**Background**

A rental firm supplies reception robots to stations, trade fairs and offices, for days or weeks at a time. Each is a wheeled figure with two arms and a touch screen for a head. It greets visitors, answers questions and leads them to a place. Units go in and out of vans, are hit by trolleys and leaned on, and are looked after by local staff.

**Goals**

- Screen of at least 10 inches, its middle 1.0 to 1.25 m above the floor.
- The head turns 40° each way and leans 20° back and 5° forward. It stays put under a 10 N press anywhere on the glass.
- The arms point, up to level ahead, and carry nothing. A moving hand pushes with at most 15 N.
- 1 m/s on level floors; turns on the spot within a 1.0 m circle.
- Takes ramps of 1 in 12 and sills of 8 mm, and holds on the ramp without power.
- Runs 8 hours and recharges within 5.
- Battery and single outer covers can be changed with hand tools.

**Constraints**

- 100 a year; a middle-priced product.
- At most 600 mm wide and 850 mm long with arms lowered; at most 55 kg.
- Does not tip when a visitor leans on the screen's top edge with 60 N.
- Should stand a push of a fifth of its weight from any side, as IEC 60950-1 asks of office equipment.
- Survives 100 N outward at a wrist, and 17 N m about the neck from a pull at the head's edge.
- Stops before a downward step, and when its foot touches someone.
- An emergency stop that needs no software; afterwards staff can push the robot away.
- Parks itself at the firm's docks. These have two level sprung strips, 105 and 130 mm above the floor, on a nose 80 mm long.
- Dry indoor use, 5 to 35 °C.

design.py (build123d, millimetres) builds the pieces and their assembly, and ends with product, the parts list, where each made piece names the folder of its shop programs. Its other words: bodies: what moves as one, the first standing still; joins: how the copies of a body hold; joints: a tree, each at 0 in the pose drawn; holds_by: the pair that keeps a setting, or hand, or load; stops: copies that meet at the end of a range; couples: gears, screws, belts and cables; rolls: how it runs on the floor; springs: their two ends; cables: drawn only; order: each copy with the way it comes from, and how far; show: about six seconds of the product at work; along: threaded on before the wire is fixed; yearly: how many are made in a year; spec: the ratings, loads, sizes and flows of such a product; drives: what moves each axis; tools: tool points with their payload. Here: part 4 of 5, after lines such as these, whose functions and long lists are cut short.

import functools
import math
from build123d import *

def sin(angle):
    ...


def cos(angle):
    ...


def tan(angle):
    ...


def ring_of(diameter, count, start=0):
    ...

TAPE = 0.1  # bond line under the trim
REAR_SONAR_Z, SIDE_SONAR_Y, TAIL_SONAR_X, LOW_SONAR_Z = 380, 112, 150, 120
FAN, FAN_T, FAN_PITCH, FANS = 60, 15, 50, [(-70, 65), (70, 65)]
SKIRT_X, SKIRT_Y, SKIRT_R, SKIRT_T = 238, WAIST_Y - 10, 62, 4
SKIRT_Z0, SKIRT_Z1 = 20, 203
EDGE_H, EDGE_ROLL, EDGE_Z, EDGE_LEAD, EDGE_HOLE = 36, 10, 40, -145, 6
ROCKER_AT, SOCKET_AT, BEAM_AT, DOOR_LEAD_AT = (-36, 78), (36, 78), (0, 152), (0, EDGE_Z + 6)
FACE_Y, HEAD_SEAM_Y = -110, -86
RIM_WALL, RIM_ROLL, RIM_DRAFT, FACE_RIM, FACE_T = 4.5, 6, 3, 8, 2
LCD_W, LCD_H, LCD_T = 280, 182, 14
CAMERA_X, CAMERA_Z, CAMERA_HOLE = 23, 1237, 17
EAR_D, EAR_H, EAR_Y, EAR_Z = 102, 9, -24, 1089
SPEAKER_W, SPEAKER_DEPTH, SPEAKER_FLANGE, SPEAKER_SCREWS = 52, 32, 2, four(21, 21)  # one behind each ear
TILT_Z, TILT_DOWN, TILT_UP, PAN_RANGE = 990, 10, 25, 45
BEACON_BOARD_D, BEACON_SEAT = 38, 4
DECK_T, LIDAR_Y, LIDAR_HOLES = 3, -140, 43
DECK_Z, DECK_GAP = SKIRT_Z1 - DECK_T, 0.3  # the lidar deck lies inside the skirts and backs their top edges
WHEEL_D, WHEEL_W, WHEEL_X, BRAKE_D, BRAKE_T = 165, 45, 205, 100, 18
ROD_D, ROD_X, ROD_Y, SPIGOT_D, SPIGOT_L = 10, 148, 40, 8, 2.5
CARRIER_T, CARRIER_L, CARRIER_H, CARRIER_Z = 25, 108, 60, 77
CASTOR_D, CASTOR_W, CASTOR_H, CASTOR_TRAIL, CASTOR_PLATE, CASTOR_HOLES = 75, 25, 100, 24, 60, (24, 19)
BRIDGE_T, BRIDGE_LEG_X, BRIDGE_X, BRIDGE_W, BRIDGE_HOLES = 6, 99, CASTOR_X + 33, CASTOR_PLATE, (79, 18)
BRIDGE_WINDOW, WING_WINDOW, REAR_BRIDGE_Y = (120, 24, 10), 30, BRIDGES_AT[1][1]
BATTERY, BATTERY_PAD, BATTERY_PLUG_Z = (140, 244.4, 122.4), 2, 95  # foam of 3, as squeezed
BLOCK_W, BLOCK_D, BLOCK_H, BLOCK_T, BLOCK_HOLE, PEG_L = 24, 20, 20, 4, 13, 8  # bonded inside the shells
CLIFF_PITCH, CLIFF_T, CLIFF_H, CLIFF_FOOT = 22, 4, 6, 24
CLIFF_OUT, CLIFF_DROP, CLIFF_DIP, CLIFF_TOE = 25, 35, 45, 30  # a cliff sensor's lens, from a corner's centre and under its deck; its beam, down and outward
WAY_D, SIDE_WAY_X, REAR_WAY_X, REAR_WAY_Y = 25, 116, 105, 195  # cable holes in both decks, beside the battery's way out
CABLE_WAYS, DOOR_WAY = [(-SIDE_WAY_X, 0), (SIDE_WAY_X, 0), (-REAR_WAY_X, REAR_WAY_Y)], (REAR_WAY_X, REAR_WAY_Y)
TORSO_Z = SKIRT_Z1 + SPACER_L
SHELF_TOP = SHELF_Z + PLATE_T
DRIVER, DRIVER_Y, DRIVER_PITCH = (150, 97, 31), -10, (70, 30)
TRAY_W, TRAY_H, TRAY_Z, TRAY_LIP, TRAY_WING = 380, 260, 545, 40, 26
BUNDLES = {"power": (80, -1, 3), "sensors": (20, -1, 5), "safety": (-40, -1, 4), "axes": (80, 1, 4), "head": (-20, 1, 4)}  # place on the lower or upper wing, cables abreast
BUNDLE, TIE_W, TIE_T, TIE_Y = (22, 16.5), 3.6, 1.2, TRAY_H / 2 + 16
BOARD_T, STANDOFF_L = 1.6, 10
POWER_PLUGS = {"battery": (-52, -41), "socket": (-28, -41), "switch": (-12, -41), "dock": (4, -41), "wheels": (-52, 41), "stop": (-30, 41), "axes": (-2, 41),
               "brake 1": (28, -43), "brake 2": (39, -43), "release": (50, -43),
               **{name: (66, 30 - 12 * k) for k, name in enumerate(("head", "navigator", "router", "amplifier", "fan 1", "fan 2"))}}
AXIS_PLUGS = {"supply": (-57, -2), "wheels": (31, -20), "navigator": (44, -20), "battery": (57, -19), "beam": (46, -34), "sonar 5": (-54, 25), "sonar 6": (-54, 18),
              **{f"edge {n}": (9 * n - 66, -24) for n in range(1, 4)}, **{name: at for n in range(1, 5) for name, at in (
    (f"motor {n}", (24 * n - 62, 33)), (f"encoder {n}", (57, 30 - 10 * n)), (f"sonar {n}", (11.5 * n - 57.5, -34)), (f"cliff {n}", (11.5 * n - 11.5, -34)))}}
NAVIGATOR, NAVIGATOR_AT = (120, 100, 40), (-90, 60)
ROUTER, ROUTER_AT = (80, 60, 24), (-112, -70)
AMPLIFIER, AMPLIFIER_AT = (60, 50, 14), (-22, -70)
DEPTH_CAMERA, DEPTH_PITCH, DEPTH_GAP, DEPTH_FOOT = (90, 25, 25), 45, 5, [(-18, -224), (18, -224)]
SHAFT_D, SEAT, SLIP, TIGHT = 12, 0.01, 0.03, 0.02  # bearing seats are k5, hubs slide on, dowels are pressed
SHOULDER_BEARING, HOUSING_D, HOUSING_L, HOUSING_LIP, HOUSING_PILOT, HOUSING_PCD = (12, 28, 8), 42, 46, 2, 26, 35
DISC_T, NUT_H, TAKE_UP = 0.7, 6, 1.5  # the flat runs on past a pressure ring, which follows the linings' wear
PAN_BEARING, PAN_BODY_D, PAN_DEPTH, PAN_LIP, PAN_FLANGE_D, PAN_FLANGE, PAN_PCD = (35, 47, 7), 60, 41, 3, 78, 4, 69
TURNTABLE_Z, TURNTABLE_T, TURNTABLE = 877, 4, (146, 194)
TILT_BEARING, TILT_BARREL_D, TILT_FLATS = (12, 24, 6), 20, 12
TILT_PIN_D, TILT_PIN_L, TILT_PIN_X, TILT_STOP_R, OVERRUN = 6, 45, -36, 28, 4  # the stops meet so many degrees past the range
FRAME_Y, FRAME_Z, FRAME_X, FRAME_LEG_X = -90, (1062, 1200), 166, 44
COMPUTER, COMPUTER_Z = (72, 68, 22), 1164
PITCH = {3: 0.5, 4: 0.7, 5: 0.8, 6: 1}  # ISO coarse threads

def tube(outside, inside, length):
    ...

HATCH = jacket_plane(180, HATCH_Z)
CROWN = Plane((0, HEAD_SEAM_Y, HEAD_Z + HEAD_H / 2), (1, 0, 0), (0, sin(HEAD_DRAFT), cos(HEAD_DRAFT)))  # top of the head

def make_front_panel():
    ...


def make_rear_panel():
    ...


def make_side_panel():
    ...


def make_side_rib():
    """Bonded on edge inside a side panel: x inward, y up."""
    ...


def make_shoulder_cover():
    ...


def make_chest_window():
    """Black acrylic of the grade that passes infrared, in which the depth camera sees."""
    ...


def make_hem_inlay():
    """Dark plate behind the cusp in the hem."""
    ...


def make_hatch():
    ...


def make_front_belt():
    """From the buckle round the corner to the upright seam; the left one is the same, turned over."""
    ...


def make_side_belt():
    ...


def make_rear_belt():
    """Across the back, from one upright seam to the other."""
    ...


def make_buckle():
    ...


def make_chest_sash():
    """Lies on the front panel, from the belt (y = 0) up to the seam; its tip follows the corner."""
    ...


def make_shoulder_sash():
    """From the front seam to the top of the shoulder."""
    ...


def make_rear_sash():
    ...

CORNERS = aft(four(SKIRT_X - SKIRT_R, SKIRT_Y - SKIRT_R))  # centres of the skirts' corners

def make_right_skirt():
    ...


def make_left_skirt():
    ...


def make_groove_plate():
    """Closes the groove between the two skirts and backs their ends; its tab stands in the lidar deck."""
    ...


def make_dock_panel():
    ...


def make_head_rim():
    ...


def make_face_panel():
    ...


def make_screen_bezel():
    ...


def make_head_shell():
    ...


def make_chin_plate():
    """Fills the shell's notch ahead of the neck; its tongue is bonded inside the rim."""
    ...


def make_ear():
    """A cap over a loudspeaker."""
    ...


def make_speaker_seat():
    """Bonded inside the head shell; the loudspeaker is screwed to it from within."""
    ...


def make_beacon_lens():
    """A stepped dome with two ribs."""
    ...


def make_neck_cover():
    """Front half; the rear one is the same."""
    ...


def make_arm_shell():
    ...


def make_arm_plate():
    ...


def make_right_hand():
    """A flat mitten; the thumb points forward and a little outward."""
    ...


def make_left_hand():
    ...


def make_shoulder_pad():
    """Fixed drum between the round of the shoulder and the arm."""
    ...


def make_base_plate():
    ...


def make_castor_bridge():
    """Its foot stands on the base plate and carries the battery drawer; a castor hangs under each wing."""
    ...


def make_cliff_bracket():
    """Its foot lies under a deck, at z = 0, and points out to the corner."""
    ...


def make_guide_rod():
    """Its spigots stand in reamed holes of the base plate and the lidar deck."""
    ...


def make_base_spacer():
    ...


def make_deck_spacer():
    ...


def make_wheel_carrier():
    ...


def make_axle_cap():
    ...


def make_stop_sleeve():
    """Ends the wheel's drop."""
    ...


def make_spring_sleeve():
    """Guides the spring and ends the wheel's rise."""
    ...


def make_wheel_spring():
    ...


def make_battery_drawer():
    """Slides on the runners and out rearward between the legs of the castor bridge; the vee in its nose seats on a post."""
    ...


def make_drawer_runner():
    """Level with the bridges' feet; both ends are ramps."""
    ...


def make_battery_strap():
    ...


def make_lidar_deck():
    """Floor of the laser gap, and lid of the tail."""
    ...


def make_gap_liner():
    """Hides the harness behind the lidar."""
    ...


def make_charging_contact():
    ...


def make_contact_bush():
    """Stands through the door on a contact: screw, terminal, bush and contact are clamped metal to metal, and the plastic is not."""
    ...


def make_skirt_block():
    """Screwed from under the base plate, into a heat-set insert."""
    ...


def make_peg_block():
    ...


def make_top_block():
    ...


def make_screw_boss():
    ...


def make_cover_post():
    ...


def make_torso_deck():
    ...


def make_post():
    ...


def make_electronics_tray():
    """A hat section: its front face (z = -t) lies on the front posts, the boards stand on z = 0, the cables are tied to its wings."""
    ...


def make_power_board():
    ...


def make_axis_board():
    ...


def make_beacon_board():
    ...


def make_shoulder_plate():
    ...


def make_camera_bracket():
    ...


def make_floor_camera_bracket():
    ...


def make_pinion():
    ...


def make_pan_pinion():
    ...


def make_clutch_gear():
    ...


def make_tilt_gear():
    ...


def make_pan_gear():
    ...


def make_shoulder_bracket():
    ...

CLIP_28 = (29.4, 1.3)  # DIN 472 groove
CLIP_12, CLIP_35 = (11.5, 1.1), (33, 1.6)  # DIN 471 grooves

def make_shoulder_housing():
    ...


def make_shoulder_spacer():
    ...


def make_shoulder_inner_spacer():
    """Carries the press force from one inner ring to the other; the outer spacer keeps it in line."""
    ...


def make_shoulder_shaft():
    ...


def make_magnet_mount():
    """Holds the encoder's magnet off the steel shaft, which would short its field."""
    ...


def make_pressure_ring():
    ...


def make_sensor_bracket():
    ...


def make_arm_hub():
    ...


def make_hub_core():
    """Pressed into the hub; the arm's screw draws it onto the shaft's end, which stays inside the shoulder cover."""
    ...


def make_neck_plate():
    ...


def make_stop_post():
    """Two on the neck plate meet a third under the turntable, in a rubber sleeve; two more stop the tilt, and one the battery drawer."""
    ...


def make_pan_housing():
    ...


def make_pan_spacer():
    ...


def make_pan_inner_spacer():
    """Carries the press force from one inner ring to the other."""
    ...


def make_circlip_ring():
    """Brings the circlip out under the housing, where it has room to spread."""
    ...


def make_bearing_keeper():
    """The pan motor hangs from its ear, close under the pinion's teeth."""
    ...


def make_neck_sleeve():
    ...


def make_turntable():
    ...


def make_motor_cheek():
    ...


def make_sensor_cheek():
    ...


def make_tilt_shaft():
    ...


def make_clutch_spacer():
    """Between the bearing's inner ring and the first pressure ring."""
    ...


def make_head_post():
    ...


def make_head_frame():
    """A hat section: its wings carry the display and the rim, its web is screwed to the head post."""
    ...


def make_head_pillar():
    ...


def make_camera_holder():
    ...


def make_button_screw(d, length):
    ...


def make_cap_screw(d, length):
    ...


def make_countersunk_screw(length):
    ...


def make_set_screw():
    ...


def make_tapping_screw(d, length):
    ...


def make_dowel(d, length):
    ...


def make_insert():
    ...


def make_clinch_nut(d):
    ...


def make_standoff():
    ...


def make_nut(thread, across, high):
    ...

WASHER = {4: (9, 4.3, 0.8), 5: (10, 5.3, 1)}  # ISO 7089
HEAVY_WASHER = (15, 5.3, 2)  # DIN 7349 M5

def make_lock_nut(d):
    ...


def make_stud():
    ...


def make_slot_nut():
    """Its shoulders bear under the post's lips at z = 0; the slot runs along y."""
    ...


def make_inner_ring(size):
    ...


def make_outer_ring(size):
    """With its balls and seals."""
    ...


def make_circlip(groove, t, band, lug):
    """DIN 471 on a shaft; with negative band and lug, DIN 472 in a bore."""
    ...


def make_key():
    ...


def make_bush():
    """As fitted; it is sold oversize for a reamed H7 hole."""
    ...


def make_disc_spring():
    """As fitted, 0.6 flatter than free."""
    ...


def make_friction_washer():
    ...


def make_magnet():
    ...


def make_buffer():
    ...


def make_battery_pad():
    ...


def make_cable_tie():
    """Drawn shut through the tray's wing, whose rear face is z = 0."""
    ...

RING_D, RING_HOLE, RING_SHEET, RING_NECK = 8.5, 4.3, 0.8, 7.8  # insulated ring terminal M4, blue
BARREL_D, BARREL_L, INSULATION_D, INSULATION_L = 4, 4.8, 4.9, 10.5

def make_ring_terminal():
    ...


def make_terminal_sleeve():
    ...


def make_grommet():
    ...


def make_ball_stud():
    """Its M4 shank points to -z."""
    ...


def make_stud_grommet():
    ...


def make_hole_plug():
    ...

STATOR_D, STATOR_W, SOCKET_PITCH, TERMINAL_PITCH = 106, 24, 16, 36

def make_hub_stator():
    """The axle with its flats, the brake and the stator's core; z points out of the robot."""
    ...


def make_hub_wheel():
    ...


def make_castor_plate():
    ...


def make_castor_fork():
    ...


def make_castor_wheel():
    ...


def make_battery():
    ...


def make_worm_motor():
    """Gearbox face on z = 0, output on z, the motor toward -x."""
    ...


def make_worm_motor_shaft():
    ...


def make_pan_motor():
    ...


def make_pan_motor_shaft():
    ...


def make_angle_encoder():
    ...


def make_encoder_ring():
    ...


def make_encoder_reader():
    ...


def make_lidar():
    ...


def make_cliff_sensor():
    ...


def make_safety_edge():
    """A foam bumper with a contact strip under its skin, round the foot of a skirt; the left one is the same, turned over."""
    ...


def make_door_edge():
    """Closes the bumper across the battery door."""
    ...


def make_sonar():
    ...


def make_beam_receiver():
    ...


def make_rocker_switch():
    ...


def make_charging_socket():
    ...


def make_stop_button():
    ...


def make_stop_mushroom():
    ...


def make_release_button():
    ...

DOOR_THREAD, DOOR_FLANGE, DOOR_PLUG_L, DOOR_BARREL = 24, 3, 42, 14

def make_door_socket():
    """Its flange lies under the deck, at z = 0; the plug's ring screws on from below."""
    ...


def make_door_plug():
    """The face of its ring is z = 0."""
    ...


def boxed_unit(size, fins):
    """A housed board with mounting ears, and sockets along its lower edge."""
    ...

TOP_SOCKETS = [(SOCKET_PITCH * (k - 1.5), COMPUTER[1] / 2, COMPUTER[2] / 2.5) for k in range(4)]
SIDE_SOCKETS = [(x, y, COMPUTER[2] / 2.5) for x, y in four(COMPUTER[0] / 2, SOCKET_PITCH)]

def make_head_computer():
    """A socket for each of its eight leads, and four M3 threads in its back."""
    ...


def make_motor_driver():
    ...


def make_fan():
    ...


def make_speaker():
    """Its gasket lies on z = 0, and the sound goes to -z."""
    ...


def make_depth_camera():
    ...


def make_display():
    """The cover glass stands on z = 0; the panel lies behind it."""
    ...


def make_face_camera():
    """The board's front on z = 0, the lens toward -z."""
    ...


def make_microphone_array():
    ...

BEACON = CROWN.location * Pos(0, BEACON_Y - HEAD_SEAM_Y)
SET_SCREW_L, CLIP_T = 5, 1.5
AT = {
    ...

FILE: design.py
    "Beacon board": [BEACON * Pos(0, 0, BEACON_SEAT - BOARD_T)],
}


def placed(name, piece):
    return [at * piece for at in AT[name]]


if __name__ == "__main__":
    assembly = Compound(children=[
        *placed("Base plate", make_base_plate()),  # Base plate
        *placed("Castor bridge", make_castor_bridge()),  # Castor bridge
        *placed("Bridge screw", make_button_screw(6, 10)),  # Bridge screw
        *placed("Castor plate", make_castor_plate()),  # Castor plate
        *placed("Castor fork", make_castor_fork()),  # Castor fork
        *placed("Castor wheel", make_castor_wheel()),  # Castor wheel
        *placed("Castor screw", make_button_screw(6, 10)),  # Castor screw
        *placed("Guide rod", make_guide_rod()),  # Guide rod
        *placed("Base spacer", make_base_spacer()),  # Base spacer
        *placed("Base screw", make_button_screw(6, 16)),  # Base screw
        *placed("Rod washer", tube(*HEAVY_WASHER)),  # Rod washer
        *placed("Rod screw", make_button_screw(5, 16)),  # Rod screw
        *placed("Stop sleeve", make_stop_sleeve()),  # Stop sleeve
        *placed("Spring sleeve", make_spring_sleeve()),  # Spring sleeve
        *placed("Wheel spring", make_wheel_spring()),  # Wheel spring
        *placed("Wheel carrier", make_wheel_carrier()),  # Wheel carrier
        *placed("Carrier bush", make_bush()),  # Carrier bush
        *placed("Axle cap", make_axle_cap()),  # Axle cap
        *placed("Axle screw", make_cap_screw(6, 25)),  # Axle screw
        *placed("Hub motor stator", make_hub_stator()),  # Hub motor stator
        *placed("Hub motor wheel", make_hub_wheel()),  # Hub motor wheel
        *placed("Drawer runner", make_drawer_runner()),  # Drawer runner
        *placed("Runner screw", make_countersunk_screw(10)),  # Runner screw
        *placed("Battery drawer", make_battery_drawer()),  # Battery drawer
        *placed("Strap stud", make_stud()),  # Strap stud
        *placed("Battery", make_battery()),  # Battery
        *placed("Battery strap", make_battery_strap()),  # Battery strap
        *placed("Battery pad", make_battery_pad()),  # Battery pad
        *placed("Strap nut", make_lock_nut(4)),  # Strap nut
        *placed("Drawer washer", tube(*WASHER[5])),  # Drawer washer
        *placed("Drawer screw", make_button_screw(5, 8)),  # Drawer screw
        *placed("Cliff bracket", make_cliff_bracket()),  # Cliff bracket
        *placed("Cliff nut", make_clinch_nut(3)),  # Cliff nut
        *placed("Cliff sensor", make_cliff_sensor()),  # Cliff sensor
        *placed("Cliff sensor screw", make_button_screw(3, 8)),  # Cliff sensor screw
        *placed("Cliff bracket screw", make_button_screw(3, 8)),  # Cliff bracket screw
        *placed("Right skirt", make_right_skirt()),  # Right skirt
        *placed("Left skirt", make_left_skirt()),  # Left skirt
        *placed("Safety edge", make_safety_edge()),  # Safety edge
        *placed("Skirt block", make_skirt_block()),  # Skirt block
        *placed("Skirt screw", make_button_screw(4, 12)),  # Skirt screw
        *placed("Groove plate", make_groove_plate()),  # Groove plate
        *placed("Dock panel", make_dock_panel()),  # Dock panel
        *placed("Door safety edge", make_door_edge()),  # Door safety edge
        *placed("Dock screw", make_button_screw(4, 12)),  # Dock screw
        *placed("Charging contact", make_charging_contact()),  # Charging contact
        *placed("Contact bush", make_contact_bush()),  # Contact bush
        *placed("Contact washer", tube(*WASHER[4])),  # Contact washer
        *placed("Ring terminal", make_ring_terminal()),  # Ring terminal
        *placed("Terminal sleeve", make_terminal_sleeve()),  # Terminal sleeve
        *placed("Contact screw", make_button_screw(4, 10)),  # Contact screw
        *placed("Main switch", make_rocker_switch()),  # Main switch
        *placed("Charging socket", make_charging_socket()),  # Charging socket
        *placed("Socket nut", make_nut(16, 19, 2.5)),  # Socket nut
        *placed("Dock beam receiver", make_beam_receiver()),  # Dock beam receiver
        *placed("Door socket", make_door_socket()),  # Door socket
        *placed("Door plug", make_door_plug()),  # Door plug
        *placed("Lidar deck", make_lidar_deck()),  # Lidar deck
        *placed("Lidar", make_lidar()),  # Lidar
        *placed("Lidar screw", make_button_screw(3, 8)),  # Lidar screw
        *placed("Gap liner", make_gap_liner()),  # Gap liner
        *placed("Grommet", make_grommet()),  # Grommet
        *placed("Deck spacer", make_deck_spacer()),  # Deck spacer
        *placed("Deck screw", make_button_screw(6, 16)),  # Deck screw
        *placed("Spacer nut", make_lock_nut(6)),  # Spacer nut
        *placed("Torso deck", make_torso_deck()),  # Torso deck
        *placed("Post", make_post()),  # Post
        *placed("Post screw", make_button_screw(5, 16)),  # Post screw
        *placed("Wheel driver", make_motor_driver()),  # Wheel driver
        *placed("Driver nut", make_clinch_nut(4)),  # Driver nut
        *placed("Driver screw", make_button_screw(4, 10)),  # Driver screw
        *placed("Electronics tray", make_electronics_tray()),  # Electronics tray
        *placed("Slot nut", make_slot_nut()),  # Slot nut
        *placed("Tray washer", tube(*WASHER[5])),  # Tray washer
        *placed("Tray screw", make_button_screw(5, 8)),  # Tray screw
        *placed("Cable tie", make_cable_tie()),  # Cable tie
        *placed("Standoff", make_standoff()),  # Standoff
        *placed("Power board", make_power_board()),  # Power board
        *placed("Axis board", make_axis_board()),  # Axis board
        *placed("Board screw", make_button_screw(3, 6)),  # Board screw
        *placed("Navigation computer", boxed_unit(NAVIGATOR, 11)),  # Navigation computer
        *placed("Router", boxed_unit(ROUTER, 5)),  # Router
        *placed("Amplifier", boxed_unit(AMPLIFIER, 4)),  # Amplifier
        *placed("Unit nut", make_clinch_nut(3)),  # Unit nut
        *placed("Unit screw", make_button_screw(3, 6)),  # Unit screw
        *placed("Shoulder plate", make_shoulder_plate()),  # Shoulder plate
        *placed("Camera bracket", make_camera_bracket()),  # Camera bracket
        *placed("Camera bracket screw", make_button_screw(4, 6)),  # Camera bracket screw
        *placed("Floor camera bracket", make_floor_camera_bracket()),  # Floor camera bracket
        *placed("Floor camera nut", make_clinch_nut(4)),  # Floor camera nut
        *placed("Floor camera screw", make_button_screw(4, 8)),  # Floor camera screw
        *placed("Depth camera", make_depth_camera()),  # Depth camera
        *placed("Depth camera screw", make_button_screw(3, 6)),  # Depth camera screw
        *placed("Front panel", make_front_panel()),  # Front panel
        *placed("Rear panel", make_rear_panel()),  # Rear panel
        *placed("Side panel", make_side_panel()),  # Side panel
        *placed("Side rib", make_side_rib()),  # Side rib
        *placed("Peg block", make_peg_block()),  # Peg block
        *placed("Top block", make_top_block()),  # Top block
        *placed("Panel screw", make_button_screw(4, 8)),  # Panel screw
        *placed("Hem inlay", make_hem_inlay()),  # Hem inlay
        *placed("Sonar", make_sonar()),  # Sonar
        *placed("Stop button", make_stop_button()),  # Stop button
        *placed("Stop button head", make_stop_mushroom()),  # Stop button head
        *placed("Release button", make_release_button()),  # Release button
        *placed("Panel nut", make_nut(22, 27, 3)),  # Panel nut
        *placed("Screw boss", make_screw_boss()),  # Screw boss
        *placed("Insert", make_insert()),  # Insert
        *placed("Hatch", make_hatch()),  # Hatch
        *placed("Hatch screw", make_button_screw(4, 12)),  # Hatch screw
        *placed("Fan", make_fan()),  # Fan
        *placed("Fan screw", make_button_screw(4, 25)),  # Fan screw
        *placed("Fan nut", make_lock_nut(4)),  # Fan nut
        *placed("Front belt", make_front_belt()),  # Front belt
        *placed("Side belt", make_side_belt()),  # Side belt
        *placed("Rear belt", make_rear_belt()),  # Rear belt
        *placed("Buckle", make_buckle()),  # Buckle
        *placed("Chest sash", make_chest_sash()),  # Chest sash
        *placed("Shoulder sash", make_shoulder_sash()),  # Shoulder sash
        *placed("Rear sash", make_rear_sash()),  # Rear sash
        *placed("Shoulder cover", make_shoulder_cover()),  # Shoulder cover
        *placed("Chest window", make_chest_window()),  # Chest window
        *placed("Cover post", make_cover_post()),  # Cover post
        *placed("Ball stud", make_ball_stud()),  # Ball stud
        *placed("Stud grommet", make_stud_grommet()),  # Stud grommet
        *placed("Shoulder pad", make_shoulder_pad()),  # Shoulder pad
        *placed("Shoulder bracket", make_shoulder_bracket()),  # Shoulder bracket
        *placed("Bracket screw", make_button_screw(5, 10)),  # Bracket screw
        *placed("Shoulder housing", make_shoulder_housing()),  # Shoulder housing
        *placed("Housing screw", make_button_screw(3, 10)),  # Housing screw
        *placed("Shoulder bearing outer", make_outer_ring(SHOULDER_BEARING)),  # Shoulder bearing outer
        *placed("Shoulder bearing inner", make_inner_ring(SHOULDER_BEARING)),  # Shoulder bearing inner
        *placed("Shoulder spacer", make_shoulder_spacer()),  # Shoulder spacer
        *placed("Shoulder inner spacer", make_shoulder_inner_spacer()),  # Shoulder inner spacer
        *placed("Housing circlip", make_circlip(CLIP_28[0], 1.2, -2.9, -4.8)),  # Housing circlip
        *placed("Shaft circlip", make_circlip(CLIP_12[0], 1, 1.8, 3.3)),  # Shaft circlip
        *placed("Shoulder shaft", make_shoulder_shaft()),  # Shoulder shaft
        *placed("Magnet mount", make_magnet_mount()),  # Magnet mount
        *placed("Friction washer", make_friction_washer()),  # Friction washer
        *placed("Clutch gear", make_clutch_gear()),  # Clutch gear
        *placed("Pressure ring", make_pressure_ring()),  # Pressure ring
        *placed("Disc spring", make_disc_spring()),  # Disc spring
        *placed("Clutch nut", make_nut(SHAFT_D, 18, NUT_H)),  # Clutch nut
        *placed("Encoder magnet", make_magnet()),  # Encoder magnet
        *placed("Sensor bracket", make_sensor_bracket()),  # Sensor bracket
        *placed("Sensor bracket screw", make_button_screw(3, 6)),  # Sensor bracket screw
        *placed("Angle encoder", make_angle_encoder()),  # Angle encoder
        *placed("Encoder screw", make_button_screw(3, 8)),  # Encoder screw
        *placed("Encoder nut", make_clinch_nut(3)),  # Encoder nut
        *placed("Worm motor", make_worm_motor()),  # Worm motor
        *placed("Worm motor shaft", make_worm_motor_shaft()),  # Worm motor shaft
        *placed("Shoulder motor screw", make_button_screw(4, 10)),  # Shoulder motor screw
        *placed("Pinion", make_pinion()),  # Pinion
        *placed("Set screw", make_set_screw()),  # Set screw
        *placed("Key", make_key()),  # Key
        *placed("Arm hub", make_arm_hub()),  # Arm hub
        *placed("Hub core", make_hub_core()),  # Hub core
        *placed("Arm plate", make_arm_plate()),  # Arm plate
        *placed("Hub screw", make_button_screw(4, 8)),  # Hub screw
        *placed("Arm screw", make_button_screw(5, 35)),  # Arm screw
        *placed("Arm shell", make_arm_shell()),  # Arm shell
        *placed("Hole plug", make_hole_plug()),  # Hole plug
        *placed("Right hand", make_right_hand()),  # Right hand
        *placed("Left hand", make_left_hand()),  # Left hand
        *placed("Neck plate", make_neck_plate()),  # Neck plate
        *placed("Pan housing", make_pan_housing()),  # Pan housing
        *placed("Pan bearing outer", make_outer_ring(PAN_BEARING)),  # Pan bearing outer
        *placed("Pan bearing inner", make_inner_ring(PAN_BEARING)),  # Pan bearing inner
        *placed("Pan spacer", make_pan_spacer()),  # Pan spacer
        *placed("Pan inner spacer", make_pan_inner_spacer()),  # Pan inner spacer
        *placed("Bearing keeper", make_bearing_keeper()),  # Bearing keeper
        *placed("Keeper screw", make_button_screw(4, 12)),  # Keeper screw
        *placed("Neck sleeve", make_neck_sleeve()),  # Neck sleeve
        *placed("Circlip ring", make_circlip_ring()),  # Circlip ring
        *placed("Sleeve circlip", make_circlip(CLIP_35[0], CLIP_T, 3.9, 5.6)),  # Sleeve circlip
        *placed("Pan gear", make_pan_gear()),  # Pan gear
        *placed("Pan gear screw", make_countersunk_screw(14)),  # Pan gear screw
        *placed("Pan encoder ring", make_encoder_ring()),  # Pan encoder ring
        *placed("Pan encoder reader", make_encoder_reader()),  # Pan encoder reader
        *placed("Reader screw", make_cap_screw(3, 20)),  # Reader screw
        *placed("Pan motor", make_pan_motor()),  # Pan motor
        *placed("Pan motor shaft", make_pan_motor_shaft()),  # Pan motor shaft
        *placed("Pan motor screw", make_button_screw(3, 6)),  # Pan motor screw
        *placed("Pan pinion", make_pan_pinion()),  # Pan pinion
        *placed("Pan buffer", make_buffer()),  # Pan buffer
        *placed("Turntable", make_turntable()),  # Turntable
        *placed("Stop post", make_stop_post()),  # Stop post
        *placed("Stop post screw", make_button_screw(5, 12)),  # Stop post screw
        *placed("Turntable screw", make_button_screw(5, 10)),  # Turntable screw
        *placed("Motor cheek", make_motor_cheek()),  # Motor cheek
        *placed("Sensor cheek", make_sensor_cheek()),  # Sensor cheek
        *placed("Cheek screw", make_button_screw(4, 12)),  # Cheek screw
        *placed("Tilt bearing outer", make_outer_ring(TILT_BEARING)),  # Tilt bearing outer
        *placed("Tilt bearing inner", make_inner_ring(TILT_BEARING)),  # Tilt bearing inner
        *placed("Tilt motor screw", make_button_screw(4, 12)),  # Tilt motor screw
        *placed("Tilt encoder screw", make_button_screw(3, 8)),  # Tilt encoder screw
        *placed("Tilt shaft", make_tilt_shaft()),  # Tilt shaft
        *placed("Tilt gear", make_tilt_gear()),  # Tilt gear
        *placed("Clutch spacer", make_clutch_spacer()),  # Clutch spacer
        *placed("Tilt stop pin", make_dowel(TILT_PIN_D, TILT_PIN_L)),  # Tilt stop pin
        *placed("Tilt stop screw", make_button_screw(5, 16)),  # Tilt stop screw
        *placed("Neck cover", make_neck_cover()),  # Neck cover
        *placed("Neck cover screw", make_button_screw(4, 8)),  # Neck cover screw
        *placed("Head post", make_head_post()),  # Head post
        *placed("Head post screw", make_cap_screw(5, 25)),  # Head post screw
        *placed("Head frame", make_head_frame()),  # Head frame
        *placed("Clinch nut", make_clinch_nut(5)),  # Clinch nut
        *placed("Head screw", make_button_screw(5, 20)),  # Head screw
        *placed("Head computer", make_head_computer()),  # Head computer
        *placed("Computer screw", make_button_screw(3, 6)),  # Computer screw
        *placed("Head pillar", make_head_pillar()),  # Head pillar
        *placed("Pillar screw", make_button_screw(4, 10)),  # Pillar screw
        *placed("Head rim", make_head_rim()),  # Head rim
        *placed("Chin plate", make_chin_plate()),  # Chin plate
        *placed("Frame screw", make_button_screw(4, 8)),  # Frame screw
        *placed("Display", make_display()),  # Display
        *placed("Screen bezel", make_screen_bezel()),  # Screen bezel
        *placed("Face panel", make_face_panel()),  # Face panel
        *placed("Camera holder", make_camera_holder()),  # Camera holder
        *placed("Face camera", make_face_camera()),  # Face camera
        *placed("Camera screw", make_tapping_screw(2.2, 6.5)),  # Camera screw
        *placed("Head shell", make_head_shell()),  # Head shell
        *placed("Ear", make_ear()),  # Ear
        *placed("Speaker seat", make_speaker_seat()),  # Speaker seat
        *placed("Speaker", make_speaker()),  # Speaker
        *placed("Speaker screw", make_tapping_screw(2.9, 9.5)),  # Speaker screw
        *placed("Microphone array", make_microphone_array()),  # Microphone array
        *placed("Beacon lens", make_beacon_lens()),  # Beacon lens
        *placed("Beacon board", make_beacon_board()),  # Beacon board
    ])


# ---------------------------------------------------------------- the product
WHITE, BLACK, GREY = "#f4f4f0 plastic", "black plastic", "#58585c plastic"
ALLOY, SHEET, FREE_STEEL = "aluminium 6061-T6", "aluminium 5052-H32", "free-cutting steel 11SMnPb30"
CASTOR_NAME = "swivel castor, top plate 60 x 60, 75 x 25 polyurethane, 50 kg"
HUB_NAME = "hub servo motor wheel 165 x 45, 24 V 150 W, 5 N m, 15 N m peak, with spring-applied brake 4 N m, Hall sensors and 1024 line encoder"
WORM_NAME = "self-locking worm gear motor 5840, 24 V 15 W, 1.8 N m at 30 rpm, 2.5 A at stall, shaft 8 x 20"
PLANET_NAME = "planetary gear motor PG28, 24 V 8 W, 0.6 N m at 60 rpm, 1.5 A at stall, shaft 6 x 20 in ball bearings"
STOP_NAME = "latching emergency stop switch for a 22 hole, two break contacts, 24 V 3 A"
PAN_BEARING_NAME = "thin section bearing 6807-2RS, 35 x 47 x 7, radial, 4.9 kN"
RING_NAME = "hollow absolute magnetic encoder, ring and reader, bore 35, 3.3 V 30 mA"
EDGE_NAME = "self-adhesive safety bumper of skinned polyurethane foam 65 x 36, 45 of travel, pressure-sensitive, with 8k2 end resistor and lead"
TERMINAL_NAME = "crimp ring terminal M4, blue, 1.5-2.5 mm2"
RIGHT, LEFT = 1, 2
HANDS = {RIGHT: "right", LEFT: "left"}
SPUR = 0.95  # efficiency of one gear pair


def made(folder, material, finish, planned=None):
    return {"folder": folder, "material": material, "finish": finish} | ({"threads": planned} if planned else {})


def unit(name, material, finish, grams, cut=None, **words):
    return {"bought": name, "material": material, "finish": finish, "grams": grams} | ({"threads": cut} if cut else {}) | words


def thread(male, d, start, end, pitch=None):
    return {"male": male, "d": d, "pitch": pitch or PITCH[d], "from": list(start), "to": list(end)}


def threads(d, points, z0, z1):
    return [thread(False, d, (x, y, z0), (x, y, z1)) for x, y in points]


def some(name, *numbers):
    """Copies by number; all of them if none is given."""
    return [f"{name}-{k}" for k in numbers or range(1, len(AT[name]) + 1)]


def every(*names):
    return [copy for name in names for copy in some(name)]


def sided(k, *names):
    """The right or the left copies; a third one belongs to the neck."""
    return [copy for name in names for half in [len(AT[name]) // 2] for copy in some(name)[(k - 1) * half:k * half]]


def place_of(copy):
    name, number = copy.rsplit("-", 1)
    return AT[name][int(number) - 1]


def xyz(vector):
    return [round(v, 4) for v in vector]


def point(copy, x=0, y=0, z=0):
    return xyz((place_of(copy) * Pos(x, y, z)).position)


def along(copy, sign=1):
    return xyz(place_of(copy).z_axis.direction * sign)


def hinge(name, parent, body, copy, sign=1, origin=(0, 0, 0), **words):
    return {"name": name, "type": "hinge", "on": parent, "moves": body, "at": point(copy, *origin), "axis": along(copy, sign)} | words


def join(kind, first, second):
    """Pairs copies one to one, or all of the first with one of the second."""
    return [[a, b, kind] for a, b in zip(first, second * len(first) if len(second) == 1 else second, strict=True)]


def put(copies, way=1, travel=60):
    """The way is a vector, or 1 and -1 for the first copy's own z."""
    return {"put": copies, "from": along(copies[0], way) if way in (1, -1) else xyz(way), "travel": travel}


def first(copy):
    return {"put": [copy]}


def group(name, steps, way, travel=100, **words):
    return [{"group": name, "steps": steps}, {"put": ["@" + name]} | ({"path": way} if travel is None else {"from": xyz(way), "travel": travel}) | words]


ABOVE, BELOW, FRONT, REAR, TO_RIGHT, TO_LEFT = (0, 0, 1), (0, 0, -1), (0, -1, 0), (0, 1, 0), (1, 0, 0), (-1, 0, 0)
OUTWARD = {RIGHT: TO_RIGHT, LEFT: TO_LEFT}
SWIVELLED = {k: {f"Castor wheel-{n}": [0, -2 * CASTOR_TRAIL, 0]} for k, n in ((RIGHT, 4), (LEFT, 3))}  # a rear castor is turned half round to let its skirt by
SKIRT_BLOCK_OF, DOCK_BOSS_OF = {RIGHT: (2, 3, 4, 5), LEFT: (6, 7, 8, 1)}, {RIGHT: (9, 11), LEFT: (10, 12)}
INSERT_IN = dict(zip(every("Screw boss", "Cover post", "Skirt block"), some("Insert"), strict=True))
PANELS = {"Front panel-1": ((1, 2), FRONT), "Side panel-1": ((3, 4, 5, 6), TO_RIGHT), "Rear panel-1": ((7, 8), REAR), "Side panel-2": ((9, 10, 11, 12), TO_LEFT)}
CLUTCHES = {k: [f"Friction washer-{2 * k - 1}", f"Clutch gear-{k}", f"Friction washer-{2 * k}", f"Pressure ring-{k}", f"Disc spring-{k}", f"Clutch nut-{k}"] for k in HANDS}  # as stacked
TILT_CLUTCH = ["Clutch spacer-1", "Pressure ring-3", "Friction washer-5", "Tilt gear-1", "Friction washer-6", "Pressure ring-4", "Disc spring-3", "Disc spring-4", "Clutch nut-3"]


def castor_steps(k):
    castors = (2 * k - 1, 2 * k)
    return [first(f"Castor bridge-{k}"),
            *[put([f"Castor {part}-{n}" for part in ("plate", "fork", "wheel")], BELOW) for n in castors],
            put(sided(k, "Castor screw"))]


def wheel_steps(k):
    return [first(f"Wheel carrier-{k}"), put(sided(k, "Carrier bush")[:2]), put(sided(k, "Carrier bush")[2:]),
            put(sided(k, "Hub motor stator", "Hub motor wheel"), OUTWARD[k]), put(sided(k, "Axle cap"), BELOW), put(sided(k, "Axle screw"))]


def with_inserts(copies, way, travel=100):
    return [step for copy in copies for step in group(copy.lower().replace("-", " "), [first(copy), put([INSERT_IN[copy]])], way, travel)]


def skirt_steps(k):
    return [first(f"{HANDS[k].title()} skirt-1"), *with_inserts(some("Screw boss", *DOCK_BOSS_OF[k]), FRONT), *with_inserts(some("Skirt block", *SKIRT_BLOCK_OF[k]), BELOW),
            *[put(some(name, n)) for n in (k + 2, k + 4) for name in ("Sonar", "Panel nut")], put(some("Safety edge", k), OUTWARD[k], 260)]


def cliff_steps(n):
    nuts, pair = some("Cliff nut")[4 * n - 4:4 * n], (2 * n - 1, 2 * n)
    return [*group(f"cliff sensor {n}", [first(f"Cliff bracket-{n}"), put(nuts[:2], travel=10), put(nuts[2:], travel=10), put(some("Cliff sensor", n)), put(some("Cliff sensor screw", *pair))], BELOW),
            put(some("Cliff bracket screw", *pair))]


def shoulder_steps(k):
    mine = functools.partial(sided, k)
    bearings = list(zip(mine("Shoulder bearing outer"), mine("Shoulder bearing inner")))
    out, inward = along(f"Shoulder bracket-{k}"), along(f"Shoulder bracket-{k}", -1)
    return [first(f"Shoulder bracket-{k}"),
            *group(f"{HANDS[k]} bearing block", [first(f"Shoulder housing-{k}"), put(list(bearings[0])), put(mine("Shoulder spacer")), put(mine("Shoulder inner spacer")),
                                                 put(list(bearings[1])), put(mine("Housing circlip"))], out),
            put(mine("Housing screw")), put(mine("Worm motor", "Worm motor shaft"), out), put(mine("Shoulder motor screw")),
            *group(f"{HANDS[k]} shaft", [first(f"Shoulder shaft-{k}"), put(mine("Magnet mount")), put(mine("Encoder magnet"))], inward),
            put(mine("Shaft circlip")), put(mine("Key"), travel=10), put(mine("Pinion")), put(some("Set screw", k), travel=10),
            *[put([copy], inward) for copy in CLUTCHES[k]],
            *group(f"{HANDS[k]} sensor", [first(f"Sensor bracket-{k}"), put(mine("Encoder nut")), put(mine("Angle encoder")), put(mine("Encoder screw"))], inward), put(mine("Sensor bracket screw"))]


def arm_steps(k):
    mine = functools.partial(sided, k)
    return [first(f"Arm hub-{k}"), put(mine("Hub core")), put(mine("Arm plate")), put(mine("Hub screw")), put(mine("Arm shell")), put([f"{HANDS[k].title()} hand-1"])]


def panel_steps(panel, *more):
    numbers, out = PANELS[panel]
    inward = [-v for v in out]
    steps = [first(panel), put(some("Peg block", *numbers) + some("Top block", *numbers), inward), *more]
    return [*group(panel.lower().replace("-", " "), steps, [[0, 0, PEG_L + 1], [100 * v for v in out]], None), put(some("Panel screw", *numbers))]


# A shaft is pressed in against a tube under the far inner ring. The sensor cheek is pressed on by a tube through its lip, on the inner ring; its encoder follows.
PAN_STEPS = [
    first("Neck plate-1"), put(some("Stud grommet")), put(some("Pan housing")), put(["Pan bearing outer-1", "Pan bearing inner-1"]), put(some("Pan spacer")), put(some("Pan inner spacer")),
    put(["Pan bearing outer-2", "Pan bearing inner-2"]), put(some("Bearing keeper")), put(some("Keeper screw")), put(every("Pan motor", "Pan motor shaft"), BELOW), put(some("Pan motor screw")),
    *group("sleeve", [first("Neck sleeve-1"), put(some("Pan gear"), BELOW, 90), put(some("Pan gear screw"))], ABOVE),
    put(some("Circlip ring"), BELOW), put(some("Sleeve circlip"), BELOW), put(some("Pan encoder ring"), BELOW), put(some("Pan encoder reader"), BELOW), put(some("Reader screw")),
    put(some("Pan pinion"), ABOVE), put(some("Set screw", 4), travel=10), put(some("Stop post", 1, 2)), put(some("Stop post screw", 1, 2))]

TILT_STEPS = [
    first("Motor cheek-1"), put(["Tilt bearing outer-1", "Tilt bearing inner-1"], TO_LEFT),
    *group("tilt motor", [{"put": ["Worm motor-3", "Worm motor shaft-3"]}, put(some("Pinion", 3)), put(some("Set screw", 3), travel=10)], TO_LEFT), put(some("Tilt motor screw")),
    *group("tilt shaft", [first("Tilt shaft-1"), put(some("Tilt stop pin"), ABOVE), put(some("Encoder magnet", 3)), put(some("Head post")), put(some("Head post screw"))], TO_LEFT, 140),
    *group("sensor cheek", [first("Sensor cheek-1"), put(["Tilt bearing outer-2", "Tilt bearing inner-2"], TO_RIGHT), put(some("Stop post", 4, 5)), put(some("Tilt stop screw"))], TO_LEFT),
    put(some("Angle encoder", 3)), put(some("Tilt encoder screw")),
    *group("turntable", [first("Turntable-1"), put(some("Stop post", 3)), put(some("Stop post screw", 3)), put(some("Pan buffer"), BELOW)], BELOW), put(some("Cheek screw")),
    *[put([copy], TO_RIGHT) for copy in TILT_CLUTCH]]

FACE_STEPS = [
    first("Head frame-1"), put(some("Clinch nut")), put(some("Head computer")), put(some("Computer screw")), put(some("Head pillar")), put(some("Pillar screw", 1, 2, 3, 4)),
    *group("rim", [first("Head rim-1"), put(some("Screw boss", 5, 6, 7, 8)), put(some("Insert", 5, 6, 7, 8)), put(some("Camera holder")), put(some("Face camera")), put(some("Camera screw")),
                   put(some("Chin plate"), REAR)], FRONT),
    put(some("Frame screw", 1, 2, 3, 4)), put(some("Display")), put(some("Frame screw", 5, 6, 7, 8)), put(some("Screen bezel")), put(some("Face panel"))]

BACK_STEPS = [
    first("Head shell-1"), put(some("Microphone array"), -1), *[put(sided(k, name)) for k in HANDS for name in ("Speaker seat", "Speaker", "Speaker screw", "Ear")],
    *group("beacon", [first("Beacon lens-1"), put(some("Beacon board"), -1)], CROWN.z_dir)]

# The tray goes on the front posts before the rear ones stand in the driver's way.
TORSO_STEPS = [
    first("Torso deck-1"), put(some("Grommet", 4, 5, 6, 7)), put(some("Driver nut")), put(some("Floor camera nut")), put(some("Wheel driver")), put(some("Driver screw")),
    *group("floor camera", [first("Floor camera bracket-1"), put(some("Depth camera", 2)), put(some("Depth camera screw", 3, 4))], BELOW), put(some("Floor camera screw")), *cliff_steps(1), *cliff_steps(2),
    put(some("Post", 1, 2)), put(some("Post screw", 1, 2)), put(some("Slot nut", 1, 2), ABOVE, 330), put(some("Slot nut", 3, 4), ABOVE, 130),
    *group("electronics", [first("Electronics tray-1"), put(some("Standoff"), -1), put(some("Unit nut")), put(every("Power board", "Axis board")), put(some("Board screw")),
                           put(every("Navigation computer", "Router", "Amplifier")), put(some("Unit screw"))], REAR),
    put(some("Tray washer")), put(some("Tray screw")), put(some("Cable tie")), put(some("Post", 3, 4)), put(some("Post screw", 3, 4))]

# Screws of the chassis and the drives, set screws and clutch nuts get medium threadlocker; no screw in a plastic cover does.
ORDER = [
    first("Base plate-1"),
    *group("front castors", castor_steps(1), ABOVE), *group("rear castors", castor_steps(2), ABOVE), put(some("Bridge screw")),
    put(some("Drawer runner")), put(some("Runner screw")), put(some("Stop post", 6)), put(some("Stop post screw", 4)),
    put(every("Guide rod", "Base spacer")), put(some("Rod washer", 1, 2, 3, 4)), put(some("Base screw") + some("Rod screw", 1, 2, 3, 4)), put(some("Stop sleeve"), ABOVE, 180),
    *group("right wheel unit", wheel_steps(RIGHT), ABOVE, 210), *group("left wheel unit", wheel_steps(LEFT), ABOVE, 210),
    put(some("Wheel spring"), ABOVE, 70), put(some("Spring sleeve"), ABOVE),
    *group("groove plate", [first("Groove plate-1"), *with_inserts(some("Skirt block", 9), REAR)], ABOVE, 190), put(some("Skirt screw", 9)),
    *group("lidar deck", [first("Lidar deck-1"), put(some("Lidar")), put(some("Lidar screw")), put(some("Door socket"), BELOW), put(some("Panel nut", 9)), put(some("Grommet", 1, 2, 3)),
                          *cliff_steps(3), *cliff_steps(4), put(some("Gap liner"))], ABOVE),
    put(some("Rod washer", 5, 6, 7, 8)), put(some("Rod screw", 5, 6, 7, 8)), put(some("Deck screw", 9, 10)), put(some("Deck spacer", 1, 2, 3, 4)),
    *group("torso", TORSO_STEPS, ABOVE), put(some("Deck screw", 1, 2, 3, 4)), put(some("Shoulder plate")), put(some("Post screw", 5, 6, 7, 8)),
    *group("depth camera", [first("Camera bracket-1"), put(some("Depth camera", 1)), put(some("Depth camera screw", 1, 2))], ABOVE), put(some("Camera bracket screw")),
    *group("right shoulder", shoulder_steps(RIGHT), ABOVE), *group("left shoulder", shoulder_steps(LEFT), ABOVE), put(some("Bracket screw")),
    put(some("Deck spacer", 5, 6, 7, 8)), put(some("Spacer nut"), travel=20), *group("pan unit", PAN_STEPS, ABOVE), put(some("Deck screw", 5, 6, 7, 8)),
    *group("tilt unit", TILT_STEPS, ABOVE), put(some("Turntable screw")),
    put(some("Neck cover", 1), FRONT, 110), put(some("Neck cover", 2), REAR, 110), put(some("Neck cover screw")),
    *panel_steps("Side panel-1", put(sided(RIGHT, "Side rib"), TO_LEFT), put(some("Side belt", 1), TO_RIGHT)),
    *panel_steps("Side panel-2", put(sided(LEFT, "Side rib"), TO_RIGHT), put(some("Side belt", 2), TO_LEFT)),
    *panel_steps("Front panel-1", put(some("Hem inlay"), -1), put(some("Sonar", 1)), put(some("Panel nut", 1)), put(some("Chest sash")), put(some("Buckle")), put(some("Front belt"), FRONT)),
    *panel_steps("Rear panel-1", *with_inserts(some("Screw boss", 1, 2, 3, 4), -HATCH.z_dir), put(some("Sonar", 2)), put(every("Stop button", "Stop button head")),
                 put(some("Release button")), put(some("Panel nut", 2, 7, 8)), put(some("Rear belt"), REAR)),
    *group("shoulder cover", [first("Shoulder cover-1"), put(some("Cover post")), put([INSERT_IN[post] for post in some("Cover post")]), put(some("Ball stud")), put(some("Chest window")),
                              put(some("Shoulder sash"), ABOVE), put(some("Rear sash"), ABOVE), put(some("Shoulder pad", 1), TO_RIGHT), put(some("Shoulder pad", 2), TO_LEFT)], ABOVE, 340),
    # The head is plugged in while its back is open.
    *group("face", FACE_STEPS, FRONT, 140), put(some("Head screw")), *group("back of the head", BACK_STEPS, REAR, 200), put(some("Pillar screw", 5, 6, 7, 8)),
    *[step for k in HANDS for step in group(f"{HANDS[k]} arm", arm_steps(k), along(f"Arm plate-{k}")) + [put(some("Arm screw", k)), put(some("Hole plug", k))]],
    *group("hatch", [first("Hatch-1"), put(some("Fan")), put(some("Fan screw")), put(some("Fan nut"))], HATCH.z_dir), put(some("Hatch screw")),
    # Skirts, battery and door go on last, and so come off with nothing else undone.
    *[step for k in HANDS for step in group(f"{HANDS[k]} skirt", skirt_steps(k), OUTWARD[k], 260, aside=SWIVELLED[k])], put(some("Skirt screw", *range(1, 9))),
    *group("battery", [first("Battery drawer-1"), put(some("Strap stud"), -1), put(some("Battery")),
                       *[step for k in HANDS for step in group(f"{HANDS[k]} strap", [first(f"Battery strap-{k}"), put(some("Battery pad", k), -1)], ABOVE, 130)], put(some("Strap nut"))], REAR, 590),
    *[{"put": some(name), "path": [[0, 0, 12], [0, 130, 0]]} for name in ("Drawer washer", "Drawer screw")],
    {"put": some("Door plug"), "path": [[0, 0, -14], [-REAR_WAY_X, 0, 0], [0, 240, 0]]},
    *group("dock panel", [first("Dock panel-1"), put(some("Charging contact")), put(some("Contact bush")),
                          *[put([f"Ring terminal-{n}", f"Terminal sleeve-{n}"]) for n in (1, 2)], put(some("Contact washer")), put(some("Contact screw")),
                          put(every("Main switch", "Charging socket")), put(some("Socket nut")), put(some("Dock beam receiver"), -1), put(some("Door safety edge"))], REAR), put(some("Dock screw"))]


# ---------------------------------------------------------------- wiring
def lead(d, *corners, colour="black"):
    """A cable through these corners, each bent on 3.5 diameters; a corner on a moving body is (body, point)."""
    marks = [(c[0], Vector(c[1])) if isinstance(c, tuple) and isinstance(c[0], str) else ("base", Vector(c)) for c in corners]
    legs = [b - a for (_, a), (_, b) in zip(marks, marks[1:])]
    ways = [leg.normalized() for leg in legs]
    through = [(*marks[0], ways[0])]
    for (body, at), before, after in zip(marks[1:], ways, ways[1:]):
        back = max(3.5 * d * tan(before.get_angle(after) / 2), d)
        through += [(body, at - before * back, before), (body, at + after * back, after)]
    through.append((*marks[-1], ways[-1]))
    return {"d": d, "finish": f"{colour} rubber", "through": [[body, xyz(at), xyz(way)] for body, at, way in through]}


def carried(body, *points):
    return [(body, p) for p in points]


def to_plug(board, at, y):
    """The last two corners of a cable that runs at y behind the tray, and ends in a plug on that board."""
    x, top, z = point(f"{board}-1", *at, BOARD_T)
    return [(x, y, z), (x, top, z)]


def to_power(name, y=-45):
    return to_plug("Power board", POWER_PLUGS[name], y)


def to_axes(name, y=-55):
    return to_plug("Axis board", AXIS_PLUGS[name], y)


def to_socket(name, size, k, y=-40):
    """The last corners of a cable to the k-th socket under a housed unit on the tray."""
    x, depth, z = point(f"{name}-1", SOCKET_PITCH * (k - (size[0] // 20 + 1) / 2), -size[1] / 2 - 2, size[2] / 2.5)
    return [(x, y, z - 22), (x, depth, z - 22), (x, depth, z)]


def tied(bundle, k, before=32):
    """The corners ahead of and behind the k-th place in a bundle, where the tie takes the cable's pull off its plug."""
    x, side, abreast = BUNDLES[bundle]
    pitch = (BUNDLE[0] - 1) / abreast
    across, high = x + pitch * (k % abreast - (abreast - 1) / 2), TRAY_LIP + 0.3 + pitch * (k // abreast + 0.5)
    return [point("Electronics tray-1", across, side * y, high) for y in (TIE_Y + before, TIE_Y - 22)]


def to_navigator(k, y=-30):
    return to_socket("Navigation computer", NAVIGATOR, k, y)


def rising(x, y, z, top=TORSO_Z + 55):
    return [(x, y, z), (x, y, top)]


UNDER_SHELF = TRAY_Z + TIE_Y + 32


def falling(x, y, z):
    return [(x, y, z), (x, y, UNDER_SHELF)]


def computer_socket(at, out=0):
    """The mouth of one of the head computer's sockets, or a point so far ahead of it."""
    x, y, z = at
    return point("Head computer-1", x, y + 2 + out, z) if at in TOP_SOCKETS else point("Head computer-1", x + math.copysign(2 + out, x), y, z)


def down_the_neck(points, x, y):
    """From these points in the head, with a loop ahead of the tilt shaft, down the sleeve."""
    return [*carried("head", *points, (*points[-1][:2], FRAME_Z[0] - 4), (1.3 * x, -26, TILT_Z + 15)),
            *carried("neck", (1.3 * x, -46, TILT_Z - 35), (x, y, TURNTABLE_Z + 35)), (x, y, UNDER_SHELF)]


def through_neck(k, out, x, y):
    return down_the_neck([computer_socket(SIDE_SOCKETS[k]), computer_socket(SIDE_SOCKETS[k], out)], x, y)


def from_speaker(k, up):
    return [point(f"Speaker-{k}", SIGNS[k] * up, 0, SPEAKER_FLANGE + SPEAKER_DEPTH + out) for out in (0, 20)]


def side_way(s, angle):
    """A place in the grommets over a wheel, round its motor's lead."""
    return s * (SIDE_WAY_X + 7 * cos(angle)), 7 * sin(angle)

def over_floor(s, angle, y, z):
    """Along the battery's side and up through both decks."""
    x, way = side_way(s, angle)
    return [(x, y, z), *rising(x, way, z)]


def wheel_lead(k, s):
    x, y = s * SIDE_WAY_X, DRIVER_Y + DRIVER[1] / 2 + 8
    return lead(5, *carried(f"{HANDS[k]} carrier", (s * (ROD_X - CARRIER_T / 2), 0, WHEEL_D / 2), (x - s, 0, WHEEL_D / 2)), (x, 0, SKIRT_Z1 + 20), (x - s * 35, 0, SKIRT_Z1 + 52),
                (x, 0, TORSO_Z - 18), (x, 0, TERMINAL_Z + 5), (x, y + 25, TERMINAL_Z), (s * TERMINAL_PITCH, y + 25, TERMINAL_Z), (s * TERMINAL_PITCH, y, TERMINAL_Z))


def brake_lead(k, s):
    x, (way, y) = s * (WHEEL_X - WHEEL_W / 2 - BRAKE_T / 2), side_way(s, 0)
    return lead(3, *carried(f"{HANDS[k]} carrier", (x, 0, (WHEEL_D + BRAKE_D) / 2), (x, 22, DECK_Z - 28)), (way, 22, DECK_Z - 42), (way, y, DECK_Z - 22), (way, y, TORSO_Z + 55),
                *tied("safety", k - 1), *to_power(f"brake {k}", -20))


def battery_lead(d, x, y, tail, colour="black"):
    """Off to the side, out of the drawer's way."""
    mouth = point("Battery-1", x, BATTERY[1] / 2 + 8, BATTERY_PLUG_Z)
    return lead(d, mouth, (x, REAR_WAY_Y + y, mouth[2]), *rising(-REAR_WAY_X, REAR_WAY_Y + y, mouth[2]), *tail, colour=colour)


def door_leads(d, start, k, tail, colour="black"):
    """From the door, with a loop that lets it come away, into its plug; and on from the socket."""
    x, y = (middle + off for middle, off in zip(DOOR_WAY, ring_of(11, 6)[k]))
    loop, z = REAR_BRIDGE_Y - BRIDGE_W / 2 - 15, CASTOR_H + 22
    return [lead(d, *start, (start[-1][0], loop, start[-1][2]), (x, loop, z), *rising(x, y, z, point("Door plug-1", z=-DOOR_PLUG_L)[2]), colour=colour),
            lead(d, *rising(x, y, DECK_Z + DOOR_BARREL), *tail, colour=colour)]


def cliff_lead(n, x, y):
    """From the sensor's inboard end; a front one stays over the laser's plane."""
    s, end = math.copysign(1, x), math.copysign(1, x * y)
    way = over_floor(s, 50, SIDE_SONAR_Y, LOW_SONAR_Z + 8) if y > 0 else rising(*side_way(s, -50), TORSO_Z - CLIFF_DROP)
    return lead(2.5, *[point(f"Cliff sensor-{n}", end * (CLIFF_PITCH / 2 + out), 0, CLIFF_T / 2) for out in (4, 24)], *way, *tied("sensors", n + 3), *to_axes(f"cliff {n}", -20))


def from_terminal(n):
    return [point(f"Ring terminal-{n}", x, 0, BARREL_D / 2) for x in (RING_NECK + BARREL_L - RING_SHEET, RING_NECK + 30)]


def head_lead(d, socket, out, *points):
    return lead(d, *carried("head", *points, computer_socket(socket, out), computer_socket(socket)))


TERMINAL_Z, TERMINAL_Y = TORSO_Z + DECK_T + 18, DRIVER_Y + DRIVER[1] / 2 + 8
SIGNS = {RIGHT: 1, LEFT: -1}

# Rails:
#   battery 25.6 V (20 to 29.2 V), 30 A peak, with its own protection: battery lead to the power board, fuse F1 30 A; its CAN lead tells the axis board charge and temperature.
#   drives 25.6 V, 30 A, behind the stop relay K1:
#     wheel driver (15 A a channel) -> two hub motors, 6.3 A each at 5 N m; one cable each carries phases, Hall sensors and encoder.
#     fuse F2 10 A -> axis board, four DRV8871 -> motor 1 and 2 shoulders and motor 3 tilt, limited to 1.4 A; motor 4 pan, to 0.8 A. The worms hold without a brake.
#     fuse F2 -> relay K2, closed by the axis board to drive -> two wheel brakes, 0.4 A each. Their springs hold 4 N m a wheel without power; a 6 degree ramp asks 2.1.
#   stop button, with no delay and no firmware: one contact breaks K1's coil; the other breaks K2's coil and the quick-stop line. Both relays are open in 20 ms and the brakes shut
#     within 0.15 s; a diode across K1 hands the motors' braking current back to the battery.
#   release button: feeds the brakes through fuse F3 while it is held, to push the robot by hand.
#   logic 25.6 V, 3 A: fuse F3 5 A and the main switch; it stays on after a stop.
#     12 V 2.7 A of 3 (U1): navigation computer with the lidar and both depth cameras on its USB sockets, router, two fans.
#     12 V 2.8 A of 3 (U2): head computer with display, two cameras, microphones and beacon (5 V); amplifier -> two speakers side by side, 4 ohm.
#     on the axis board, 5 V: six sonars; 3.3 V: controller, four encoders, four cliff sensors, three safety edges, dock beam receiver, CAN to the navigation computer, the wheel driver and the battery.
#     a pressed safety edge opens the quick-stop line through two transistors; only the controller can close it again, to back away.
#   charging 29.2 V, 7 A: socket and dock contacts each through a diode, so that they are dead to the touch and charge a robot that is switched off; 3.5 hours with the computers asleep.
#     The axis board senses a charger on either, and does not drive while one is there.
#   The 512 Wh last 8 hours at a mean of 64 W (computers at 70%, driving a third of the time).
# Speeds: from 1.2 m/s the robot stops in 0.57 m (0.15 s, then 1.85 m/s2), and the floor camera sees a drop or a foot from 0.75 m. On a ramp, which the inertial sensor tells,
#   the tyres leave 0.9 m/s2 and it keeps to 0.7 m/s: under 0.5 m. In reverse, wherever the camera sees no floor
#   and with anything off its map within 2 m of the lidar it keeps to 0.3 m/s, and down a ramp to 0.2.
#   A cliff sensor stops it from that in 69 mm; with the castors trailing outward, their spots lead the wheels' contacts by 237 ahead and 147 behind.
#   A safety edge switches after 5 mm and stops it in 33 more (30 ms on the quick-stop line); its foam gives 45, and leads the buckle by 48.
#   Turning in a crowd, the tail swings at 0.1 m/s, a stop of 6 mm for the bumpers' flanks.
CABLES = [
    battery_lead(7, -8, -3, tied("power", 0, 40) + to_power("battery", -55), "red"),
    battery_lead(3, 8, 5, tied("safety", 4) + to_axes("battery", -15)),
    lead(7, (0, TERMINAL_Y, TERMINAL_Z), *rising(0, TERMINAL_Y + 28, TERMINAL_Z, TORSO_Z + 74), *tied("power", 3, 40), *to_power("wheels", -35), colour="red"),
    lead(3, (10, TERMINAL_Y, TERMINAL_Z), *rising(10, TERMINAL_Y + 20, TERMINAL_Z), *tied("sensors", 9), *to_axes("wheels", -20)),
    *[wheel_lead(k, s) for k, s in SIGNS.items()],
    *[brake_lead(k, s) for k, s in SIGNS.items()],
    *door_leads(5, [point("Main switch-1", z=-22)], 0, tied("power", 1) + to_power("switch")),
    *door_leads(5, [point("Charging socket-1", z=-15)], 2, tied("power", 4) + to_power("socket", -56)),
    *door_leads(3, from_terminal(1), 1, tied("power", 2) + to_power("dock"), "red"),
    *door_leads(3, from_terminal(2), 3, tied("power", 5) + to_power("dock", -40)),
    *door_leads(2.5, [point("Dock beam receiver-1", z=-8)], 4, tied("sensors", 10) + to_axes("beam", -25)),
    *door_leads(2.5, [point("Door safety edge-1", 0, DOOR_LEAD_AT[1] - EDGE_Z)], 5, tied("safety", 6) + to_axes("edge 3", -25)),
    *[cliff_lead(n, x, y) for n, (x, y) in enumerate(CORNERS, 1)],
    *[lead(2.5, (s * (SKIRT_X + TAPE), EDGE_LEAD, EDGE_Z), *rising(s * (SKIRT_X - 16), EDGE_LEAD, EDGE_Z, LOW_SONAR_Z), *over_floor(s, -100, EDGE_LEAD, LOW_SONAR_Z), *tied("safety", k + 1),
           *to_axes(f"edge {k}", -25)) for k, s in SIGNS.items()],
    lead(3, point("Sonar-1", z=-18), point("Sonar-1", z=-70), (0, -150, tied("sensors", 0)[0][2]), *tied("sensors", 0), *to_axes("sonar 1", -30)),
    lead(3, point("Sonar-2", z=-18), point("Sonar-2", z=-70), *tied("sensors", 1), *to_axes("sonar 2", -30)),
    *[lead(3, point(f"Sonar-{k + 2}", z=-18), *over_floor(s, 100, SIDE_SONAR_Y, LOW_SONAR_Z), *tied("sensors", k + 1), *to_axes(f"sonar {k + 2}", -30)) for k, s in SIGNS.items()],
    *[lead(3, point(f"Sonar-{k + 4}", z=-18), (s * TAIL_SONAR_X, 150, LOW_SONAR_Z), *over_floor(s, 150, 150, LOW_SONAR_Z), *tied("sensors", k + 10), *to_axes(f"sonar {k + 4}", -30)) for k, s in SIGNS.items()],
    lead(3, point("Lidar-1", 0, 38.5, 8), *rising(*point("Lidar-1", 0, 49.5, 8), TORSO_Z - 28), *rising(*side_way(1, -150), TORSO_Z - 28), *tied("sensors", 8), *to_navigator(1)),
    lead(4, point("Depth camera-2", -DEPTH_CAMERA[0] / 2, 0, 12), point("Depth camera-2", -SIDE_WAY_X, 0, 12), *rising(*side_way(-1, -150), TORSO_Z - 28), *tied("safety", 5), *to_navigator(6, -10)),
    lead(4, point("Depth camera-1", DEPTH_CAMERA[0] / 2, 0, 12), *falling(*point("Depth camera-1", 70, 0, 12)), *tied("head", 0), *to_navigator(2)),
    lead(5, point("Stop button-1", z=-47), point("Stop button-1", z=-130), *tied("head", 4), *to_power("stop", -15), colour="yellow"),
    lead(4, point("Release button-1", z=-47), point("Release button-1", z=-130), *tied("head", 5), *to_power("release", -10), colour="blue"),
    lead(6, *to_power("axes", -25)[::-1], *to_axes("supply", -25), colour="red"),
    lead(4, *to_power("navigator", -20)[::-1], *to_navigator(5, -20), colour="red"),
    lead(3, *to_power("router", -30)[::-1], *to_socket("Router", ROUTER, 4, -30), colour="red"),
    lead(3, *to_power("amplifier", -55)[::-1], *to_socket("Amplifier", AMPLIFIER, 3, -55), colour="red"),
    lead(3, *to_axes("navigator", -40)[::-1], *to_navigator(4, -40)),
    lead(4, *to_socket("Router", ROUTER, 2)[::-1], *to_navigator(3, -40), colour="blue"),
    *[lead(2.5, point(f"Fan-{n}", 0, FAN / 2, FAN_T / 2), point(f"Fan-{n}", 0, FAN, FAN_T / 2), point(f"Fan-{n}", 0, FAN, 90), *to_power(f"fan {n}", -10)) for n in (1, 2)],
    *[lead(4, point(f"Worm motor-{k}", -100, 10.4, -16.5), point(f"Worm motor-{k}", -120, 10.4, -16.5), *falling(s * 140, s * 160, SHELF_TOP + 30), *tied("axes", k - 1), *to_axes(f"motor {k}", -30)) for k, s in SIGNS.items()],
    *[lead(3, point(f"Angle encoder-{k}", z=8), *falling(*point(f"Angle encoder-{k}", z=24)), *tied("axes", k + 3), *to_axes(f"encoder {k}", -45)) for k in HANDS],
    lead(3, *carried("neck", point("Worm motor-3", -98, 10.4, -16.5), (6, 6, point("Worm motor-3", -98)[2])), (6, 6, UNDER_SHELF), *tied("axes", 2), *to_axes("motor 3", -30)),
    lead(3, *carried("neck", point("Angle encoder-3", 0, 10, 6), (-62, 4, TILT_Z - 62), (-6, 6, TILT_Z - 62)), (-6, 6, UNDER_SHELF), *tied("axes", 6), *to_axes("encoder 3", -45)),
    lead(4, *falling(*point("Pan motor-1", 9, 0, -77)), *tied("axes", 3), *to_axes("motor 4", -30)),
    lead(3, point("Pan encoder reader-1", 0, -PAN_BODY_D / 2 - 1, 2.5), *falling(*point("Pan encoder reader-1", 0, -50, 2.5)), *tied("axes", 7), *to_axes("encoder 4", -45)),
    lead(4, *through_neck(1, 17, -6, -4), *tied("head", 1), *to_power("head", -5), colour="red"),
    lead(4, *through_neck(3, 26, 0, -8), *tied("head", 2), *to_socket("Router", ROUTER, 1, -15), colour="blue"),
    lead(3, *through_neck(0, 17, 6, -4), *tied("head", 3), *to_socket("Amplifier", AMPLIFIER, 1, -15)),
    lead(3, *down_the_neck([*from_speaker(RIGHT, 0), (58, 10, EAR_Z)], 2.5, 0), *tied("head", 6), *to_socket("Amplifier", AMPLIFIER, 2)),
    lead(3, *carried("head", *from_speaker(RIGHT, 12), (80, 45, EAR_Z + 12), (-80, 45, EAR_Z + 12), *from_speaker(LEFT, 12)[::-1])),
    head_lead(6, SIDE_SOCKETS[2], 84, (122, FACE_Y + FACE_T + LCD_T, 1122), (122, computer_socket(SIDE_SOCKETS[2])[1], 1122)),
    *[head_lead(3, TOP_SOCKETS[k], CAMERA_Z - COMPUTER_Z - COMPUTER[1] / 2 - 2, point(f"Face camera-{n}", z=5)) for n, k in ((1, 0), (2, 3))],
    head_lead(3, TOP_SOCKETS[1], 22, point("Microphone array-1", 8, 0, -5), point("Microphone array-1", 8, 0, -35)),
